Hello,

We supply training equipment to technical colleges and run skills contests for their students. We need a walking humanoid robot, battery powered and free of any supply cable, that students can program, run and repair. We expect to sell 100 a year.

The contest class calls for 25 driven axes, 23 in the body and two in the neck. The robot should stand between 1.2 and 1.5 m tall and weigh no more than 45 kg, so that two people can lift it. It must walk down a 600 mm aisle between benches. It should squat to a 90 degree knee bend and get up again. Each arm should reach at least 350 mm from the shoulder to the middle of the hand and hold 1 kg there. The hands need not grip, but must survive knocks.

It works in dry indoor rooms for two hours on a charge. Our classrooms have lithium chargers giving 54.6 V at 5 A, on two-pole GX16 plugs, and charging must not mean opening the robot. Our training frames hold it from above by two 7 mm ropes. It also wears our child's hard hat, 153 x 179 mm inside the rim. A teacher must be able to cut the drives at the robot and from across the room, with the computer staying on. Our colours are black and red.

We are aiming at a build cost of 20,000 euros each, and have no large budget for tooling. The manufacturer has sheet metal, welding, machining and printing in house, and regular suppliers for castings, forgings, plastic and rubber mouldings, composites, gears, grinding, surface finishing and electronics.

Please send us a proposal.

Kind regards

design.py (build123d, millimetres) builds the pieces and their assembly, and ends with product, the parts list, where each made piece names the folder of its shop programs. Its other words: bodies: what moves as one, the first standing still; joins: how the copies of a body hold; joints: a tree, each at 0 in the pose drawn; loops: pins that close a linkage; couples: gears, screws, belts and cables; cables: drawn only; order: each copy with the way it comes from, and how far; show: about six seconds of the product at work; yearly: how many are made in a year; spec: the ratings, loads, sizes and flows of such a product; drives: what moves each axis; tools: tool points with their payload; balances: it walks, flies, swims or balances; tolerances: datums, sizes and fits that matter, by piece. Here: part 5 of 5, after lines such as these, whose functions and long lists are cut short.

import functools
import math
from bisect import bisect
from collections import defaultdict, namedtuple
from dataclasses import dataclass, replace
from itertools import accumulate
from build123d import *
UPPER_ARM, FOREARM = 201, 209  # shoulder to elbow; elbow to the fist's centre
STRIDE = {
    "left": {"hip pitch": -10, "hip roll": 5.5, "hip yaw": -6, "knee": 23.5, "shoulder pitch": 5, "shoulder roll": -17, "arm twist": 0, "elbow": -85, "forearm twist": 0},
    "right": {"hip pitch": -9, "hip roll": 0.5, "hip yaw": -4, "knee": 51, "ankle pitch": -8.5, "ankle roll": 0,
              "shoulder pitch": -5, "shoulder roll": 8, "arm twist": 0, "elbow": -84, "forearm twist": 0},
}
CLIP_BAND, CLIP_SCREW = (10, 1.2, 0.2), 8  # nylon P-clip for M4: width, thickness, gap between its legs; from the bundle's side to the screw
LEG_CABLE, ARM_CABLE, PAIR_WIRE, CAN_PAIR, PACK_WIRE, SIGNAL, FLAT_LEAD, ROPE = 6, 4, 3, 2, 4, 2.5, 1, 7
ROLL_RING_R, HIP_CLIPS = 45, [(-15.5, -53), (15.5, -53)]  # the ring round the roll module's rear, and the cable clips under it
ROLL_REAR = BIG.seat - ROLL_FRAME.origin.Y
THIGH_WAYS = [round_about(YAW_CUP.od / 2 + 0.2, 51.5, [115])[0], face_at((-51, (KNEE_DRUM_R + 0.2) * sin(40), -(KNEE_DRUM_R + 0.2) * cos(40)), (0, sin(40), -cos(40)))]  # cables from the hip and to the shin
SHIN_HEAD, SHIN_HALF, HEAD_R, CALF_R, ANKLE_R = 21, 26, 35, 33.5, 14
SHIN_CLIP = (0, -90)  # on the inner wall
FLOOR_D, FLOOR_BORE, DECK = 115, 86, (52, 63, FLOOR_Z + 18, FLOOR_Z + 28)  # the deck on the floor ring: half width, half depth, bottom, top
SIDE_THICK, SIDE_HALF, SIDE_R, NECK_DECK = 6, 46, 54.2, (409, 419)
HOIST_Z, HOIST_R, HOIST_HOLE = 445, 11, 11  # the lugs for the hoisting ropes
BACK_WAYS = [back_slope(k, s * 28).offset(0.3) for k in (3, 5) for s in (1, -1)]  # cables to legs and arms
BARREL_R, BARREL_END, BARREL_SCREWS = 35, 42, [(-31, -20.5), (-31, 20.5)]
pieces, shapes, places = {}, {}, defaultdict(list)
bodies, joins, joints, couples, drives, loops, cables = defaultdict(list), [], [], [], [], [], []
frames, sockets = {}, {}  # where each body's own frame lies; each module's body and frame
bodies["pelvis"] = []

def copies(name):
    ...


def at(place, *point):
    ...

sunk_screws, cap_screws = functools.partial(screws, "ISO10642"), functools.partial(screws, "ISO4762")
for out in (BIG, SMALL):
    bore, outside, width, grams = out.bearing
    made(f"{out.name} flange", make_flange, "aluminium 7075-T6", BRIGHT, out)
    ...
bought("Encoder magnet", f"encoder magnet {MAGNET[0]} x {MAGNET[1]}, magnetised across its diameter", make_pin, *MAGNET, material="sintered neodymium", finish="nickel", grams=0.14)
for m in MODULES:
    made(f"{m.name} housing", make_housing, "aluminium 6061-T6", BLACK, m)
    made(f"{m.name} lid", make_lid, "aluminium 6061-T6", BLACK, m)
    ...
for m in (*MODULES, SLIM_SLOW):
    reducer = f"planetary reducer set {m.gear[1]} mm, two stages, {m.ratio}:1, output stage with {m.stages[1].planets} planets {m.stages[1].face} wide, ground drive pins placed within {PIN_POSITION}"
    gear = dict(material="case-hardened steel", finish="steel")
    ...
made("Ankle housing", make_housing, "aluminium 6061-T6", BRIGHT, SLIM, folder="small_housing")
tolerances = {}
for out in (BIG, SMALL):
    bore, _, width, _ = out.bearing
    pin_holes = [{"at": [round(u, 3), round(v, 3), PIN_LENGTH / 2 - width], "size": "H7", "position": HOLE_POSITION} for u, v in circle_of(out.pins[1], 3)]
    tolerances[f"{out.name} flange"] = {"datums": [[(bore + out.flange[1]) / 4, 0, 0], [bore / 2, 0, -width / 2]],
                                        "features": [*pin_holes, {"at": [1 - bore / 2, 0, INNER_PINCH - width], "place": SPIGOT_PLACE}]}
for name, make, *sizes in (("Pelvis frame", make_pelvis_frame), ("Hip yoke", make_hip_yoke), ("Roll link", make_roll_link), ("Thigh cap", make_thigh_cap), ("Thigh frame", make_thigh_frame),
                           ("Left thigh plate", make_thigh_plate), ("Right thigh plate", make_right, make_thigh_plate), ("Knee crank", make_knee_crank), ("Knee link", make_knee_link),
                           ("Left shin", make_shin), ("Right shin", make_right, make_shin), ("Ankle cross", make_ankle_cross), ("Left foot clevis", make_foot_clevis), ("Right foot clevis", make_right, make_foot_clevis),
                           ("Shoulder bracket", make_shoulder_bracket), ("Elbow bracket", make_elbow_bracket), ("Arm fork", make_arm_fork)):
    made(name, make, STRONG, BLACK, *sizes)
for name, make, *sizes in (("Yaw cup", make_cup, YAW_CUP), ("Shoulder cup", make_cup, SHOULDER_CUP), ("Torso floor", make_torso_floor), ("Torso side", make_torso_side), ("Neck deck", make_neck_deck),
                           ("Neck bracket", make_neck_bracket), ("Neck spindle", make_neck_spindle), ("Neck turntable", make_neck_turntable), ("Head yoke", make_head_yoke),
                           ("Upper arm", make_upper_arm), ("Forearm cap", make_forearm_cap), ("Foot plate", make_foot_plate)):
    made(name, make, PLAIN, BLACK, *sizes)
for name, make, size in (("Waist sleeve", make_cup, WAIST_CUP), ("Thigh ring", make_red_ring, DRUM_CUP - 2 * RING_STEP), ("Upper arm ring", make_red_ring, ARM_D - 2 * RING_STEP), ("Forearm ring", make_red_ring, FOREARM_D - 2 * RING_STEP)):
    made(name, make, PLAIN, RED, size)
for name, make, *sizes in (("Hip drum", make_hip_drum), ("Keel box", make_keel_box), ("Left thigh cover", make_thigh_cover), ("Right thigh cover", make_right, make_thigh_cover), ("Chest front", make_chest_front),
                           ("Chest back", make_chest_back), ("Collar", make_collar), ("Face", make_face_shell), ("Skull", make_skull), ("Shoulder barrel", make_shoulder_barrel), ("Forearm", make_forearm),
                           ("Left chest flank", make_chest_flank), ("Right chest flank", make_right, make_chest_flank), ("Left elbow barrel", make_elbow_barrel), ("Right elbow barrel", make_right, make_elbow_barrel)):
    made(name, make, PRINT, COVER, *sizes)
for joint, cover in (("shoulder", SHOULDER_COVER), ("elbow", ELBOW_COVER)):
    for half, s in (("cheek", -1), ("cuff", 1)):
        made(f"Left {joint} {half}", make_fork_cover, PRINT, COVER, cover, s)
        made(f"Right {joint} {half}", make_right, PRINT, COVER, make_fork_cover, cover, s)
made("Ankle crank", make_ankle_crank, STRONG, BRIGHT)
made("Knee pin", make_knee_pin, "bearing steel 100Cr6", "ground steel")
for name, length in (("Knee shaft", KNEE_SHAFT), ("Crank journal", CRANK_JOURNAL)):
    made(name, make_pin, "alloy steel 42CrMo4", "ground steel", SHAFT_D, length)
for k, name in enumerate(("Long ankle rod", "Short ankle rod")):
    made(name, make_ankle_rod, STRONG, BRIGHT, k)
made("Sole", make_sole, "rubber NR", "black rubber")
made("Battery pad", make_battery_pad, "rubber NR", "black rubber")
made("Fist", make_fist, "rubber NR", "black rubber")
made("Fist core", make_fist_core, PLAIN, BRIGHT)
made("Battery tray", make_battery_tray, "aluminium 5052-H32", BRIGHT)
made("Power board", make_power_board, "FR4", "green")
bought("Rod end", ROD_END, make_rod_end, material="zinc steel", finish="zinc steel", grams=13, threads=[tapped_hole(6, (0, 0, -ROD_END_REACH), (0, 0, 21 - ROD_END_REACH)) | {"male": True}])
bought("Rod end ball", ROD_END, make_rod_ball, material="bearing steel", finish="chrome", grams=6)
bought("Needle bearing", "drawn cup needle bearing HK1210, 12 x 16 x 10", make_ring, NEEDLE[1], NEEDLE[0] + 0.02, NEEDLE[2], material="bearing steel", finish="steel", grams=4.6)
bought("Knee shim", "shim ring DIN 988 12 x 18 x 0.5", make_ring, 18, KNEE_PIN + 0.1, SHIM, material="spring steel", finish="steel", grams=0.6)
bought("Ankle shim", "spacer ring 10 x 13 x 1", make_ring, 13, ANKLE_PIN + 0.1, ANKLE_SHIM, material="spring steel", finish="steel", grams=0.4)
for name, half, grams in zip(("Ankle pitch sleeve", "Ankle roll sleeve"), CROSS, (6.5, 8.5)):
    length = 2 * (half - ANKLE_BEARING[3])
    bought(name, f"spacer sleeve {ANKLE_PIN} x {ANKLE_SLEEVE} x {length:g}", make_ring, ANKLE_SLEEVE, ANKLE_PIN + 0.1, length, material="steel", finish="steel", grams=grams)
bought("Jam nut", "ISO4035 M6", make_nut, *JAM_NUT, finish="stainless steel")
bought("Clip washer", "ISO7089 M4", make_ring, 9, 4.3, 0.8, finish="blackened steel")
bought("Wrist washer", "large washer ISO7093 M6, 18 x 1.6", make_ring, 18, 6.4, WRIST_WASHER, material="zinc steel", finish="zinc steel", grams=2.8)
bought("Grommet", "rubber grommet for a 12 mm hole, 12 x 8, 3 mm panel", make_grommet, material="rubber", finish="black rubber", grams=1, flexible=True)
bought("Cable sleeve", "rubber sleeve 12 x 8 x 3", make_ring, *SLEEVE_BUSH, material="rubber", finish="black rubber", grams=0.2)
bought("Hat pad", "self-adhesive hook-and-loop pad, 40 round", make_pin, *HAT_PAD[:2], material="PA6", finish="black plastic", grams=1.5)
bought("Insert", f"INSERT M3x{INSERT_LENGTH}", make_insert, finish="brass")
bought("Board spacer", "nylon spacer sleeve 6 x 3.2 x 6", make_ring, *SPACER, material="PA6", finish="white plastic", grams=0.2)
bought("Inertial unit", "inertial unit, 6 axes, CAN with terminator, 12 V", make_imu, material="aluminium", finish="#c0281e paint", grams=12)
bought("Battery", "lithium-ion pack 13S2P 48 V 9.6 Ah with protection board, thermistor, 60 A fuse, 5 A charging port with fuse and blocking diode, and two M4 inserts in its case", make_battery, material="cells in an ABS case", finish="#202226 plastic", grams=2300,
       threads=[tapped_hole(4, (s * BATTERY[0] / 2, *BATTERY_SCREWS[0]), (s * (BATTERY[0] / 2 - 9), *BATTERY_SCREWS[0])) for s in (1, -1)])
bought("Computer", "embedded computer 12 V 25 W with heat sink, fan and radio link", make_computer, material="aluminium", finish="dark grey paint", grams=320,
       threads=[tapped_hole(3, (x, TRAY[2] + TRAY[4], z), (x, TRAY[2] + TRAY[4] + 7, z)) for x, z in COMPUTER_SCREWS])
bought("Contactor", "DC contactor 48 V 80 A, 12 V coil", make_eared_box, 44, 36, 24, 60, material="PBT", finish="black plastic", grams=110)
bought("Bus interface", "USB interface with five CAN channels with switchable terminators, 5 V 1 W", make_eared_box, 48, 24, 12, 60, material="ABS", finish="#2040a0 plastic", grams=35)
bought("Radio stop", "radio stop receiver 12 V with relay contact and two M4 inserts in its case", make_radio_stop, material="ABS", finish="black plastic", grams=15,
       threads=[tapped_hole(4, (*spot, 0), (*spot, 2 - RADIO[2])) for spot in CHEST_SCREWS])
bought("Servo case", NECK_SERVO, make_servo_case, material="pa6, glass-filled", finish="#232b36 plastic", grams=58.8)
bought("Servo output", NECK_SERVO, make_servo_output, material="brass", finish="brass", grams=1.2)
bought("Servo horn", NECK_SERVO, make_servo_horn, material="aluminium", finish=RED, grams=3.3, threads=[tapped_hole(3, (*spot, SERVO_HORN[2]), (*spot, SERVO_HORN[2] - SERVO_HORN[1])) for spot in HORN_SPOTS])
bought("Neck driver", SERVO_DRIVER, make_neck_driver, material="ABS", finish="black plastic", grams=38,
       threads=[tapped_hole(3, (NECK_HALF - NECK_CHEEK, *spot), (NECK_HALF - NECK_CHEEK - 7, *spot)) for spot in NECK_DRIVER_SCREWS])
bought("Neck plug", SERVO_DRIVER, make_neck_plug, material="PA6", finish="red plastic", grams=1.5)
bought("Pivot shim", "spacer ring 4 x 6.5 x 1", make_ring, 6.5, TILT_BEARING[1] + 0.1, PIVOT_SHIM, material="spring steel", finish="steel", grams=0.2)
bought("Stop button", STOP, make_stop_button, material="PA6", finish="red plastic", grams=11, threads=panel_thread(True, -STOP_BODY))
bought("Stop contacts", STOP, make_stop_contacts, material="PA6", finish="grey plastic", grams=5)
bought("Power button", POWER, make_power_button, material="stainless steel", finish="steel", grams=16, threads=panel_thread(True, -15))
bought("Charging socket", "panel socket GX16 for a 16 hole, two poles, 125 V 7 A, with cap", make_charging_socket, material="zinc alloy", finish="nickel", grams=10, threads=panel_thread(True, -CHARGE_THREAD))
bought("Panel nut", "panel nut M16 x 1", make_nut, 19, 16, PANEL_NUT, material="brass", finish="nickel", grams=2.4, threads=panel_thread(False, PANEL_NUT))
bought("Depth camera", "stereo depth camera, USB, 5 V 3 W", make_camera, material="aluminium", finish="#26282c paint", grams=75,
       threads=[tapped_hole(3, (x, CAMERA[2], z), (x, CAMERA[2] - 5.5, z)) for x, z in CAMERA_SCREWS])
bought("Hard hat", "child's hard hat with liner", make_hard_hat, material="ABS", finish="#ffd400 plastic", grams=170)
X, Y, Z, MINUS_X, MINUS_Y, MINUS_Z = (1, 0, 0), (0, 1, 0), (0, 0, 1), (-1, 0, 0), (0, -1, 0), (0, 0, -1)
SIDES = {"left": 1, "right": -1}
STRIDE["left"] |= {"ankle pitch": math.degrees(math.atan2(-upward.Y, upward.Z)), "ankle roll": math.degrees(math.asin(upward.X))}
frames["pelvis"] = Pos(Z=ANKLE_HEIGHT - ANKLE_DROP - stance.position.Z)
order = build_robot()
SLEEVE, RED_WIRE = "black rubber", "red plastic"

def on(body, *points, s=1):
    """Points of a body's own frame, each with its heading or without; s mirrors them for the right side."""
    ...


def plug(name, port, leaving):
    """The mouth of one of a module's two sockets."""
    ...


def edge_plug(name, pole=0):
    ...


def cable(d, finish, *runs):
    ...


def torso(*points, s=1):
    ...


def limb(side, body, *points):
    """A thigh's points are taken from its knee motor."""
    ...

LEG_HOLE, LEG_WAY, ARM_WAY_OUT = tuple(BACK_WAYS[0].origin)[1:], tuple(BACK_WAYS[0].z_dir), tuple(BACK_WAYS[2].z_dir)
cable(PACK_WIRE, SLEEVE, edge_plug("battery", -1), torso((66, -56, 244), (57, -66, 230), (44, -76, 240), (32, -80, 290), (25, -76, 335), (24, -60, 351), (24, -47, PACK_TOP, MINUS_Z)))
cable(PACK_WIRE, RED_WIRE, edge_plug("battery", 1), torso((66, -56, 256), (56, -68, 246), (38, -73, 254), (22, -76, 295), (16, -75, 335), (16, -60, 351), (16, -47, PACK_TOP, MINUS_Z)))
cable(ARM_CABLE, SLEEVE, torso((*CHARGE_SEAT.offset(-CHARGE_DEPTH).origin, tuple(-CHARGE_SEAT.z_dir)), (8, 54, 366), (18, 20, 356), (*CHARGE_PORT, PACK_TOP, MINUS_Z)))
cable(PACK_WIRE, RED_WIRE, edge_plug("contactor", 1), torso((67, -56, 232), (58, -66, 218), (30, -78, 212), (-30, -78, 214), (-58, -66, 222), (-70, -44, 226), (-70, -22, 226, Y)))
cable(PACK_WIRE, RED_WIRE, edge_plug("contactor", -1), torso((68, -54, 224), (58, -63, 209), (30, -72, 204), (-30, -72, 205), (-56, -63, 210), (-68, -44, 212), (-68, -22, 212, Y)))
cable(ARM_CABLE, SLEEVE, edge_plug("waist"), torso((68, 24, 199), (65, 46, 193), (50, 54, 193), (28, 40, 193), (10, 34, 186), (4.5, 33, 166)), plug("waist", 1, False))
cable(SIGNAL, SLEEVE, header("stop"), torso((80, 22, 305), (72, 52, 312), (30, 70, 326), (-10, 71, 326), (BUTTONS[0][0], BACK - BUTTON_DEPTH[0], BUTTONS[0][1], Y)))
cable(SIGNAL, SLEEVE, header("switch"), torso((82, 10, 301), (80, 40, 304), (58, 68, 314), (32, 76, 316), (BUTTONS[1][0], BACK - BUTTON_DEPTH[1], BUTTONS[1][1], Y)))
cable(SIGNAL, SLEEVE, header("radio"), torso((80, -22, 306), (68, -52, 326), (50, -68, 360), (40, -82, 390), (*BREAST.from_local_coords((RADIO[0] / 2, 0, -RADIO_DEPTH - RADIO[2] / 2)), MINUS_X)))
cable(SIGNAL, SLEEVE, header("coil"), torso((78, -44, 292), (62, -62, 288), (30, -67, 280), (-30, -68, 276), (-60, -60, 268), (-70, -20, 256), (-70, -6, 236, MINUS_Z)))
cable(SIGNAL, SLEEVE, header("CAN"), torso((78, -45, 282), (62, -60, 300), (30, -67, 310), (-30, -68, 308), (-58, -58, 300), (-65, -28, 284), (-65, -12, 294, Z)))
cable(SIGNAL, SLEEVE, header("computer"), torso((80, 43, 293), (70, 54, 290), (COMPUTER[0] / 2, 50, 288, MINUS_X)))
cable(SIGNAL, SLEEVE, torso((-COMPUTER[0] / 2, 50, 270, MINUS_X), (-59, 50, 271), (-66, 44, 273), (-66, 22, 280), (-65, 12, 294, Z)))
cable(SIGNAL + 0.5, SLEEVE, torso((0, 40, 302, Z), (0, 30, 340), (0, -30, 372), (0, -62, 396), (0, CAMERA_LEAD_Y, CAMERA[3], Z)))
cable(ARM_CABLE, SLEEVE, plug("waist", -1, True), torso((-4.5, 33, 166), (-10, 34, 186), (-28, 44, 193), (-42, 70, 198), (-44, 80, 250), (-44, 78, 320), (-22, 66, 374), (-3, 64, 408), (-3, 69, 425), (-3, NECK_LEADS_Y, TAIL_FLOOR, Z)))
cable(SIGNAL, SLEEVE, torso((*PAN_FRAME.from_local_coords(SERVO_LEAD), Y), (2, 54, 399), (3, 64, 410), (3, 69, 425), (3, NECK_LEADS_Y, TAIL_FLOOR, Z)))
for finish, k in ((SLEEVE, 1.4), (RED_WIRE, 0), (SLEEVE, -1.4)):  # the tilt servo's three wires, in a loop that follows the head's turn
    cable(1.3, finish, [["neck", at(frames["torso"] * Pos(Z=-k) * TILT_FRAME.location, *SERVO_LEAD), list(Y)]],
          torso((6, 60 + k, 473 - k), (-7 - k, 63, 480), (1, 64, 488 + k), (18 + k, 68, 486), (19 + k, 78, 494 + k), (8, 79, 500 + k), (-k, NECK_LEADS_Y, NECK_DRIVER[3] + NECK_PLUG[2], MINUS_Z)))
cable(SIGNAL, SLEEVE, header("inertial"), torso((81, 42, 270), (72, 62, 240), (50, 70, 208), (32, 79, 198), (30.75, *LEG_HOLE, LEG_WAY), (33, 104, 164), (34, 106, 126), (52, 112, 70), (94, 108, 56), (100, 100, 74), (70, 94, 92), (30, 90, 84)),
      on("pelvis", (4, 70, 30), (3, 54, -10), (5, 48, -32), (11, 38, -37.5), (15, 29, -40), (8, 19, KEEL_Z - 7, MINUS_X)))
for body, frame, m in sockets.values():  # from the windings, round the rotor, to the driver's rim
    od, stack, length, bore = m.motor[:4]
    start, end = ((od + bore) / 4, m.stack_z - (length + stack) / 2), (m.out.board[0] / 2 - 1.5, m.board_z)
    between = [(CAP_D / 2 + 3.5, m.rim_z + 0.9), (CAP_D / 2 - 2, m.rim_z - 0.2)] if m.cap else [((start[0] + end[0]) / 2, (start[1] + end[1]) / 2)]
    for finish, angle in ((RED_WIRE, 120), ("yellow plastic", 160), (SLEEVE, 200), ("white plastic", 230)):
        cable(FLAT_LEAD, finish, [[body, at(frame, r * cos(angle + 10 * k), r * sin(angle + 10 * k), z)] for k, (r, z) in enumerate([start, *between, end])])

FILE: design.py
for side, s in SIDES.items():
    leg = arm = functools.partial(limb, side)
    to_back = torso((67, 6, 196), (66, 38, 192), (46, 62, 197)) if s > 0 else torso((72, -10, 199), (72, 24, 194), (60, 58, 197), (30, 71, 203), (-10, 72, 203))
    cable(LEG_CABLE, SLEEVE, edge_plug(f"{side} leg"), to_back, torso((27, 80, 197), (27, *LEG_HOLE, LEG_WAY), (26, 106, 166), (24, 122, 130), s=s), on("pelvis", (26, 116, 84), (20, 84, 64), (14, 54, 71), (19, 20, 71), s=s),
          plug(f"{side} hip pitch", s, False))
    clip_z = HIP_CLIPS[0][1]
    for finish, d, k, (x, y) in ((RED_WIRE, PAIR_WIRE, 0, (-6, 4.2)), (SLEEVE, PAIR_WIRE, PAIR_WIRE, (-3, 4.2)), (SLEEVE, CAN_PAIR, -PAIR_WIRE, (-4.5, 6.2))):  # plus, minus and the twisted CAN pair, loose across the pelvis
        cable(d, finish, plug(f"{side} hip pitch", -s, True), on("pelvis", (20, -16, 66 - k), (11, k - 33, 52 - k), (6, k - 25, 28 + k), (4, 14, 20 + k), (14, 56, 10 + k), (40, 96, k - 14), s=s),
              leg("roll link", (-48, 104, k - 60), (k - 22, 84, -78), (k - 8, 58, -73), (x, ROLL_REAR + y, clip_z - 5, Z), (x, ROLL_REAR + y, clip_z + 5, Z)), plug(f"{side} hip roll", -s, False))
    way_in, way_out = ((*w.origin, tuple(k * w.z_dir)) for w, k in zip(THIGH_WAYS, (-1, 1)))
    held = (HIP_CLIPS[1][0] - CLIP_SCREW - LEG_CABLE / 2, ROLL_REAR + CLIP_BAND[1] + LEG_CABLE / 2)
    cable(LEG_CABLE, SLEEVE, plug(f"{side} hip roll", s, True), leg("roll link", (4.5, 53, -38), (*held, clip_z + 5, MINUS_Z), (*held, clip_z - 5, MINUS_Z), (6, 66, -74), (14, 100, -98)),
          leg("thigh", (-4, 110, 66), (-32, 82, 48), way_in, (-24, 38, 54), (-36, 24, 58), (-44, 12, 58.5), (-41, 5.5, 61.5), (-32, 4.5, 67)), plug(f"{side} hip yaw", -s, False))
    cable(LEG_CABLE, SLEEVE, plug(f"{side} hip yaw", s, True), leg("thigh", (-34, -4.5, 66), (-46, -4.5, 58.5), (-56.5, -4.5, 48)), plug(f"{side} knee", s, False))
    held = (-SHIN_HALF - CLIP_BAND[1] - LEG_CABLE / 2, SHIN_CLIP[0] + CLIP_SCREW + LEG_CABLE / 2)
    cable(LEG_CABLE, SLEEVE, plug(f"{side} knee", -s, True), leg("thigh", (-58, 18, 38), (-55, 39, 24), (-53, 42, -8), (-53, 31, -31), way_out, (-54, 52, -68), (-58, 36, -102)),
          leg("shin", (-60, 2, -4), (-48, 4, -48), (*held, SHIN_CLIP[1] + 5, MINUS_Z), (*held, SHIN_CLIP[1] - 5, MINUS_Z), (-31, 26, -122), (-30, 52, -165), (-33, 44, -204)), plug(f"{side} lower ankle", s, False))
    for finish, d, k in ((RED_WIRE, 2.2, 0), (SLEEVE, 2.2, 2.6), (SLEEVE, CAN_PAIR, 5.2)):  # the last link is loose too
        cable(d, finish, plug(f"{side} lower ankle", -s, True), leg("shin", (-31, 36 + k, -214), (-8, 47 + k, -206), (30, 44 + k, -192), (58 + k, 30, -176), (60 + k, 30, -152), (48, 32 + k, -139)), plug(f"{side} upper ankle", s, False))
    to_cup = torso((74, 58, 244), (70, 66, 290)) if s > 0 else torso((68, 58, 262), (54, 82, 290), (0, 74, 340))
    cable(ARM_CABLE, SLEEVE, edge_plug(f"{side} arm"), to_cup, torso((46, 58, 352), (46, 42, 367), (57, 29, 368.5), s=s), plug(f"{side} shoulder pitch", -s, False))
    cable(ARM_CABLE, SLEEVE, plug(f"{side} shoulder pitch", s, True), torso((57, 29, 377.5), (46, 42, 378), (36, 58, 376), (29, 78, 376), (*BACK_WAYS[2].origin, ARM_WAY_OUT), (38, 116, 384), (64, 124, 350), (88, 122, 305),
                                                                            (112, 116, 290), (134, 100, 322), s=s),
          arm("shoulder", (-28, 72, -4), (-27, BARREL_END + 2, 2, MINUS_Y), (-26, 36, 2.5)), plug(f"{side} shoulder roll", s, False))
    cable(ARM_CABLE, SLEEVE, plug(f"{side} shoulder roll", -s, True), arm("shoulder", (-26, 36, -2.5), (-27, BARREL_END + 2, -2, Y), (-22, 62, -22)), arm("shoulder fork", (18, 74, -56)),
          arm("upper arm", (-16, 62, -98), (-2, 56, -132), (2, 34, -138.6, MINUS_Y)), plug(f"{side} arm twist", -s, False))
    cable(ARM_CABLE, SLEEVE, plug(f"{side} arm twist", s, True), arm("upper arm", (-2, 34, -138.6, Y), (-12, 54, -154), (-27, 54, -186), (-31.1, 33, -199, MINUS_Y)), plug(f"{side} elbow", s, False))
    cable(ARM_CABLE, SLEEVE, plug(f"{side} elbow", -s, True), arm("upper arm", (-31.1, 33, -203, Y), (-28, 51, -222)), arm("elbow fork", (-20, 54, -4), (-4, 56, -44), (18, 50, -82)),
          arm("forearm", (22, 46, -112), (6, 50, -132), (0, 33, -138.6, MINUS_Y)), plug(f"{side} forearm twist", 0, False))

LUG_X = DECK[0] + SIDE_THICK / 2
cable(ROPE, "black rope", torso((-116, -150, 26), (-112, -132, 150), (-98, -108, 300), (-92, -96, 396), (-88, -52, 444), (-74, -10, HOIST_Z + 2), (-LUG_X, 0, HOIST_Z, X), (-46, -8, HOIST_Z + 4), (-62, -40, 446), (-80, -94, 404),
                                (-88, -106, 300), (-84, -104, 170), (-84, -108, 70), (-108, -142, 30), (-122, -158, 22), (-118, -152, 14), (-134, -172, 8)))
cable(ROPE, "black rope", torso((150, 100, -60), (130, 104, 80), (126, 100, 260), (118, 84, 396), (98, 44, 444), (74, 8, HOIST_Z + 2), (LUG_X, 0, HOIST_Z, MINUS_X), (46, 9, HOIST_Z + 4), (74, 46, 444), (108, 84, 396),
                                (134, 110, 260), (158, 108, 110), (160, 104, -40), (146, 96, -66), (152, 94, -74), (150, 96, -104)))
cable(3.5, "#e6dcc0 plastic", torso((LUG_X + 4, 4, HOIST_Z + HOIST_R + 1), (56, -32, 468), (47, -64, 482)))

LEG_AXES, ARM_AXES = ("hip pitch", "hip roll", "hip yaw", "knee", "ankle pitch", "ankle roll"), ("shoulder pitch", "shoulder roll", "arm twist", "elbow", "forearm twist")
STANCE, PUSH, LIFT, SWING, STRIKE = (-12, 3, -3, 25, -13, -3), (8, 2, 2, 24, -24, -2), (-10, 0, -3, 62, -14, 0), (-42, -3, -11, 66, -16, 5), (-26, 0, -7, 16, 6, 1)
TURN_OUT = (-20, -14, 50, 30, -10, 0)
ARM_AHEAD, ARM_BEHIND, ARM_LEVEL, WAVE_OUT, WAVE_IN = (-28, -12, 0, -90, 20), (26, -14, 0, -64, -20), (0, -13, 0, -80, 0), (-40, -86, 70, -60, 60), (-40, -78, 70, -112, -60)


def posture(seconds, waist, legs, arms, head=(0, 0)):
    """Angles from upright, as for the left limbs; the left limb comes first."""
    move = {"waist": waist, "neck pan": head[0], "neck tilt": head[1]}
    for (side, s), leg_angles, arm_angles in zip(SIDES.items(), legs, arms):
        for name, angle in zip(LEG_AXES + ARM_AXES, leg_angles + arm_angles):
            move[f"{side} {name}"] = round(angle * (s if name.endswith(("roll", "yaw", "twist")) else 1) - STRIDE[side][name], 1)
    return {"move": move, "seconds": seconds}


show = [posture(0.6, -8, (STANCE, SWING), (ARM_AHEAD, ARM_BEHIND)), posture(0.5, -12, (PUSH, STRIKE), (ARM_AHEAD, ARM_BEHIND)), posture(0.5, 0, (LIFT, STANCE), (ARM_LEVEL, ARM_LEVEL)),
        posture(0.5, 8, (SWING, STANCE), (ARM_BEHIND, ARM_AHEAD)), posture(0.5, 12, (STRIKE, PUSH), (ARM_BEHIND, ARM_AHEAD)), posture(0.5, 0, (STANCE, LIFT), (ARM_LEVEL, ARM_LEVEL)),
        posture(1, 46, (STANCE, STANCE), (WAVE_OUT, ARM_LEVEL), (30, -22)), posture(0.6, 10, (STANCE, STANCE), (WAVE_IN, ARM_LEVEL), (0, 8)), posture(0.8, -46, (STANCE, TURN_OUT), (WAVE_OUT, ARM_AHEAD), (-52, -10)),
        posture(0.8, 0, (STANCE, LIFT), (ARM_LEVEL, ARM_LEVEL))]

if __name__ == "__main__":
    assembly = Compound(children=[
        *copies("Big flange"),  # Big flange
        *copies("Big output bearing outer"),  # Big output bearing outer
        *copies("Big output bearing inner"),  # Big output bearing inner
        *copies("Big bearing shim"),  # Big bearing shim
        *copies("Big driver"),  # Big driver
        *copies("Big encoder ring"),  # Big encoder ring
        *copies("Small flange"),  # Small flange
        *copies("Small output bearing outer"),  # Small output bearing outer
        *copies("Small output bearing inner"),  # Small output bearing inner
        *copies("Small bearing shim"),  # Small bearing shim
        *copies("Small driver"),  # Small driver
        *copies("Small encoder ring"),  # Small encoder ring
        *copies("Encoder magnet"),  # Encoder magnet
        *copies("Large housing"),  # Large housing
        *copies("Large lid"),  # Large lid
        *copies("Large rotor hub"),  # Large rotor hub
        *copies("Large stator"),  # Large stator
        *copies("Large rotor"),  # Large rotor
        *copies("Long housing"),  # Long housing
        *copies("Long lid"),  # Long lid
        *copies("Long rotor hub"),  # Long rotor hub
        *copies("Long stator"),  # Long stator
        *copies("Long rotor"),  # Long rotor
        *copies("Medium housing"),  # Medium housing
        *copies("Medium lid"),  # Medium lid
        *copies("Medium rotor hub"),  # Medium rotor hub
        *copies("Medium stator"),  # Medium stator
        *copies("Medium rotor"),  # Medium rotor
        *copies("Small housing"),  # Small housing
        *copies("Small lid"),  # Small lid
        *copies("Small rotor hub"),  # Small rotor hub
        *copies("Small stator"),  # Small stator
        *copies("Small rotor"),  # Small rotor
        *copies("Large ring gear"),  # Large ring gear
        *copies("Large planet carrier"),  # Large planet carrier
        *copies("Large sun shaft"),  # Large sun shaft
        *copies("Long ring gear"),  # Long ring gear
        *copies("Long planet carrier"),  # Long planet carrier
        *copies("Long sun shaft"),  # Long sun shaft
        *copies("Medium ring gear"),  # Medium ring gear
        *copies("Medium planet carrier"),  # Medium planet carrier
        *copies("Medium sun shaft"),  # Medium sun shaft
        *copies("Small ring gear"),  # Small ring gear
        *copies("Small planet carrier"),  # Small planet carrier
        *copies("Small sun shaft"),  # Small sun shaft
        *copies("Shoulder roll ring gear"),  # Shoulder roll ring gear
        *copies("Shoulder roll planet carrier"),  # Shoulder roll planet carrier
        *copies("Shoulder roll sun shaft"),  # Shoulder roll sun shaft
        *copies("Ankle housing"),  # Ankle housing
        *copies("Pelvis frame"),  # Pelvis frame
        *copies("Hip yoke"),  # Hip yoke
        *copies("Roll link"),  # Roll link
        *copies("Thigh cap"),  # Thigh cap
        *copies("Thigh frame"),  # Thigh frame
        *copies("Left thigh plate"),  # Left thigh plate
        *copies("Right thigh plate"),  # Right thigh plate
        *copies("Knee crank"),  # Knee crank
        *copies("Knee link"),  # Knee link
        *copies("Left shin"),  # Left shin
        *copies("Right shin"),  # Right shin
        *copies("Ankle cross"),  # Ankle cross
        *copies("Left foot clevis"),  # Left foot clevis
        *copies("Right foot clevis"),  # Right foot clevis
        *copies("Shoulder bracket"),  # Shoulder bracket
        *copies("Elbow bracket"),  # Elbow bracket
        *copies("Arm fork"),  # Arm fork
        *copies("Yaw cup"),  # Yaw cup
        *copies("Shoulder cup"),  # Shoulder cup
        *copies("Torso floor"),  # Torso floor
        *copies("Torso side"),  # Torso side
        *copies("Neck deck"),  # Neck deck
        *copies("Neck bracket"),  # Neck bracket
        *copies("Neck spindle"),  # Neck spindle
        *copies("Neck turntable"),  # Neck turntable
        *copies("Head yoke"),  # Head yoke
        *copies("Upper arm"),  # Upper arm
        *copies("Forearm cap"),  # Forearm cap
        *copies("Foot plate"),  # Foot plate
        *copies("Waist sleeve"),  # Waist sleeve
        *copies("Thigh ring"),  # Thigh ring
        *copies("Upper arm ring"),  # Upper arm ring
        *copies("Forearm ring"),  # Forearm ring
        *copies("Hip drum"),  # Hip drum
        *copies("Keel box"),  # Keel box
        *copies("Left thigh cover"),  # Left thigh cover
        *copies("Right thigh cover"),  # Right thigh cover
        *copies("Chest front"),  # Chest front
        *copies("Chest back"),  # Chest back
        *copies("Collar"),  # Collar
        *copies("Face"),  # Face
        *copies("Skull"),  # Skull
        *copies("Shoulder barrel"),  # Shoulder barrel
        *copies("Forearm"),  # Forearm
        *copies("Left chest flank"),  # Left chest flank
        *copies("Right chest flank"),  # Right chest flank
        *copies("Left elbow barrel"),  # Left elbow barrel
        *copies("Right elbow barrel"),  # Right elbow barrel
        *copies("Left shoulder cheek"),  # Left shoulder cheek
        *copies("Right shoulder cheek"),  # Right shoulder cheek
        *copies("Left shoulder cuff"),  # Left shoulder cuff
        *copies("Right shoulder cuff"),  # Right shoulder cuff
        *copies("Left elbow cheek"),  # Left elbow cheek
        *copies("Right elbow cheek"),  # Right elbow cheek
        *copies("Left elbow cuff"),  # Left elbow cuff
        *copies("Right elbow cuff"),  # Right elbow cuff
        *copies("Ankle crank"),  # Ankle crank
        *copies("Knee pin"),  # Knee pin
        *copies("Knee shaft"),  # Knee shaft
        *copies("Crank journal"),  # Crank journal
        *copies("Long ankle rod"),  # Long ankle rod
        *copies("Short ankle rod"),  # Short ankle rod
        *copies("Sole"),  # Sole
        *copies("Battery pad"),  # Battery pad
        *copies("Fist"),  # Fist
        *copies("Fist core"),  # Fist core
        *copies("Battery tray"),  # Battery tray
        *copies("Power board"),  # Power board
        *copies("Rod end"),  # Rod end
        *copies("Rod end ball"),  # Rod end ball
        *copies("Needle bearing"),  # Needle bearing
        *copies("Knee shim"),  # Knee shim

        *copies("Ankle shim"),  # Ankle shim
        *copies("Ankle pitch sleeve"),  # Ankle pitch sleeve
        *copies("Ankle roll sleeve"),  # Ankle roll sleeve
        *copies("Jam nut"),  # Jam nut
        *copies("Clip washer"),  # Clip washer
        *copies("Wrist washer"),  # Wrist washer
        *copies("Grommet"),  # Grommet
        *copies("Cable sleeve"),  # Cable sleeve
        *copies("Hat pad"),  # Hat pad
        *copies("Insert"),  # Insert
        *copies("Board spacer"),  # Board spacer
        *copies("Inertial unit"),  # Inertial unit
        *copies("Battery"),  # Battery
        *copies("Computer"),  # Computer
        *copies("Contactor"),  # Contactor
        *copies("Bus interface"),  # Bus interface
        *copies("Radio stop"),  # Radio stop
        *copies("Servo case"),  # Servo case
        *copies("Servo output"),  # Servo output
        *copies("Servo horn"),  # Servo horn
        *copies("Neck driver"),  # Neck driver
        *copies("Neck plug"),  # Neck plug
        *copies("Pivot shim"),  # Pivot shim
        *copies("Stop button"),  # Stop button
        *copies("Stop contacts"),  # Stop contacts
        *copies("Power button"),  # Power button
        *copies("Charging socket"),  # Charging socket
        *copies("Panel nut"),  # Panel nut
        *copies("Depth camera"),  # Depth camera
        *copies("Hard hat"),  # Hard hat
        *copies("Bearing 6800 outer"),  # Bearing 6800 outer
        *copies("Bearing 6800 inner"),  # Bearing 6800 inner
        *copies("Bearing MR95 outer"),  # Bearing MR95 outer
        *copies("Bearing MR95 inner"),  # Bearing MR95 inner
        *copies("Dowel 4x8"),  # Dowel 4x8
        *copies("Cap screw M3x8"),  # Cap screw M3x8
        *copies("Cap screw M6x12"),  # Cap screw M6x12
        *copies("Cap screw M6x20"),  # Cap screw M6x20
        *copies("Countersunk screw M2.5x6"),  # Countersunk screw M2.5x6
        *copies("Cap screw M2x6"),  # Cap screw M2x6
        *copies("Countersunk screw M4x14"),  # Countersunk screw M4x14
        *copies("Bearing 6002 outer"),  # Bearing 6002 outer
        *copies("Bearing 6002 inner"),  # Bearing 6002 inner
        *copies("Bearing 6900 outer"),  # Bearing 6900 outer
        *copies("Bearing 6900 inner"),  # Bearing 6900 inner
        *copies("Dowel 10x60"),  # Dowel 10x60
        *copies("Dowel 10x50"),  # Dowel 10x50
        *copies("Cap screw M4x8"),  # Cap screw M4x8
        *copies("Bearing 686 outer"),  # Bearing 686 outer
        *copies("Bearing 686 inner"),  # Bearing 686 inner
        *copies("Dowel 3x8"),  # Dowel 3x8
        *copies("Cap screw M2.5x8"),  # Cap screw M2.5x8
        *copies("Cap screw M4x10"),  # Cap screw M4x10
        *copies("Countersunk screw M3x10"),  # Countersunk screw M3x10
        *copies("Countersunk screw M3x12"),  # Countersunk screw M3x12
        *copies("Cap screw M6x25"),  # Cap screw M6x25
        *copies("Countersunk screw M5x16"),  # Countersunk screw M5x16
        *copies("Countersunk screw M6x16"),  # Countersunk screw M6x16
        *copies("Countersunk screw M3x8"),  # Countersunk screw M3x8
        *copies("Countersunk screw M5x14"),  # Countersunk screw M5x14
        *copies("Cable clip 6"),  # Cable clip 6
        *copies("Cap screw M6x16"),  # Cap screw M6x16
        *copies("Countersunk screw M2.5x5"),  # Countersunk screw M2.5x5
        *copies("Countersunk screw M3x30"),  # Countersunk screw M3x30
        *copies("Cap screw M3x12"),  # Cap screw M3x12
        *copies("Countersunk screw M4x12"),  # Countersunk screw M4x12
        *copies("Cap screw M4x12"),  # Cap screw M4x12
        *copies("Cap screw M5x8"),  # Cap screw M5x8
        *copies("Cap screw M4x14"),  # Cap screw M4x14
        *copies("Bearing 6805 outer"),  # Bearing 6805 outer
        *copies("Bearing 6805 inner"),  # Bearing 6805 inner
        *copies("Button screw M3x10"),  # Button screw M3x10
        *copies("Cap screw M3x10"),  # Cap screw M3x10
        *copies("Countersunk screw M4x16"),  # Countersunk screw M4x16
        *copies("Button screw M4x12"),  # Button screw M4x12
        *copies("Cap screw M3x30"),  # Cap screw M3x30
        *copies("Countersunk screw M3x20"),  # Countersunk screw M3x20
        *copies("Cap screw M3x25"),  # Cap screw M3x25
        *copies("Bearing 624 outer"),  # Bearing 624 outer
        *copies("Bearing 624 inner"),  # Bearing 624 inner
    ])

product = {
    "name": "Walking humanoid robot, 25 axes",
    "yearly": 100,
    "pieces": {name: entry for name, entry in pieces.items() if places[name]},
    "bodies": dict(bodies), "joins": joins, "joints": joints, "loops": loops, "couples": couples, "drives": drives, "cables": cables, "order": order, "tolerances": tolerances,
    "balances": True,
    "tools": [{"on": f"Fist-{k + 1}", "at": at(frames[f"{side} forearm"], 0, 0, -FOREARM), "payload_kg": 1} for k, side in enumerate(SIDES)],
    "show": show,
    "spec": {"grams": 35000, "volts": 48, "run_hours": 2},
}
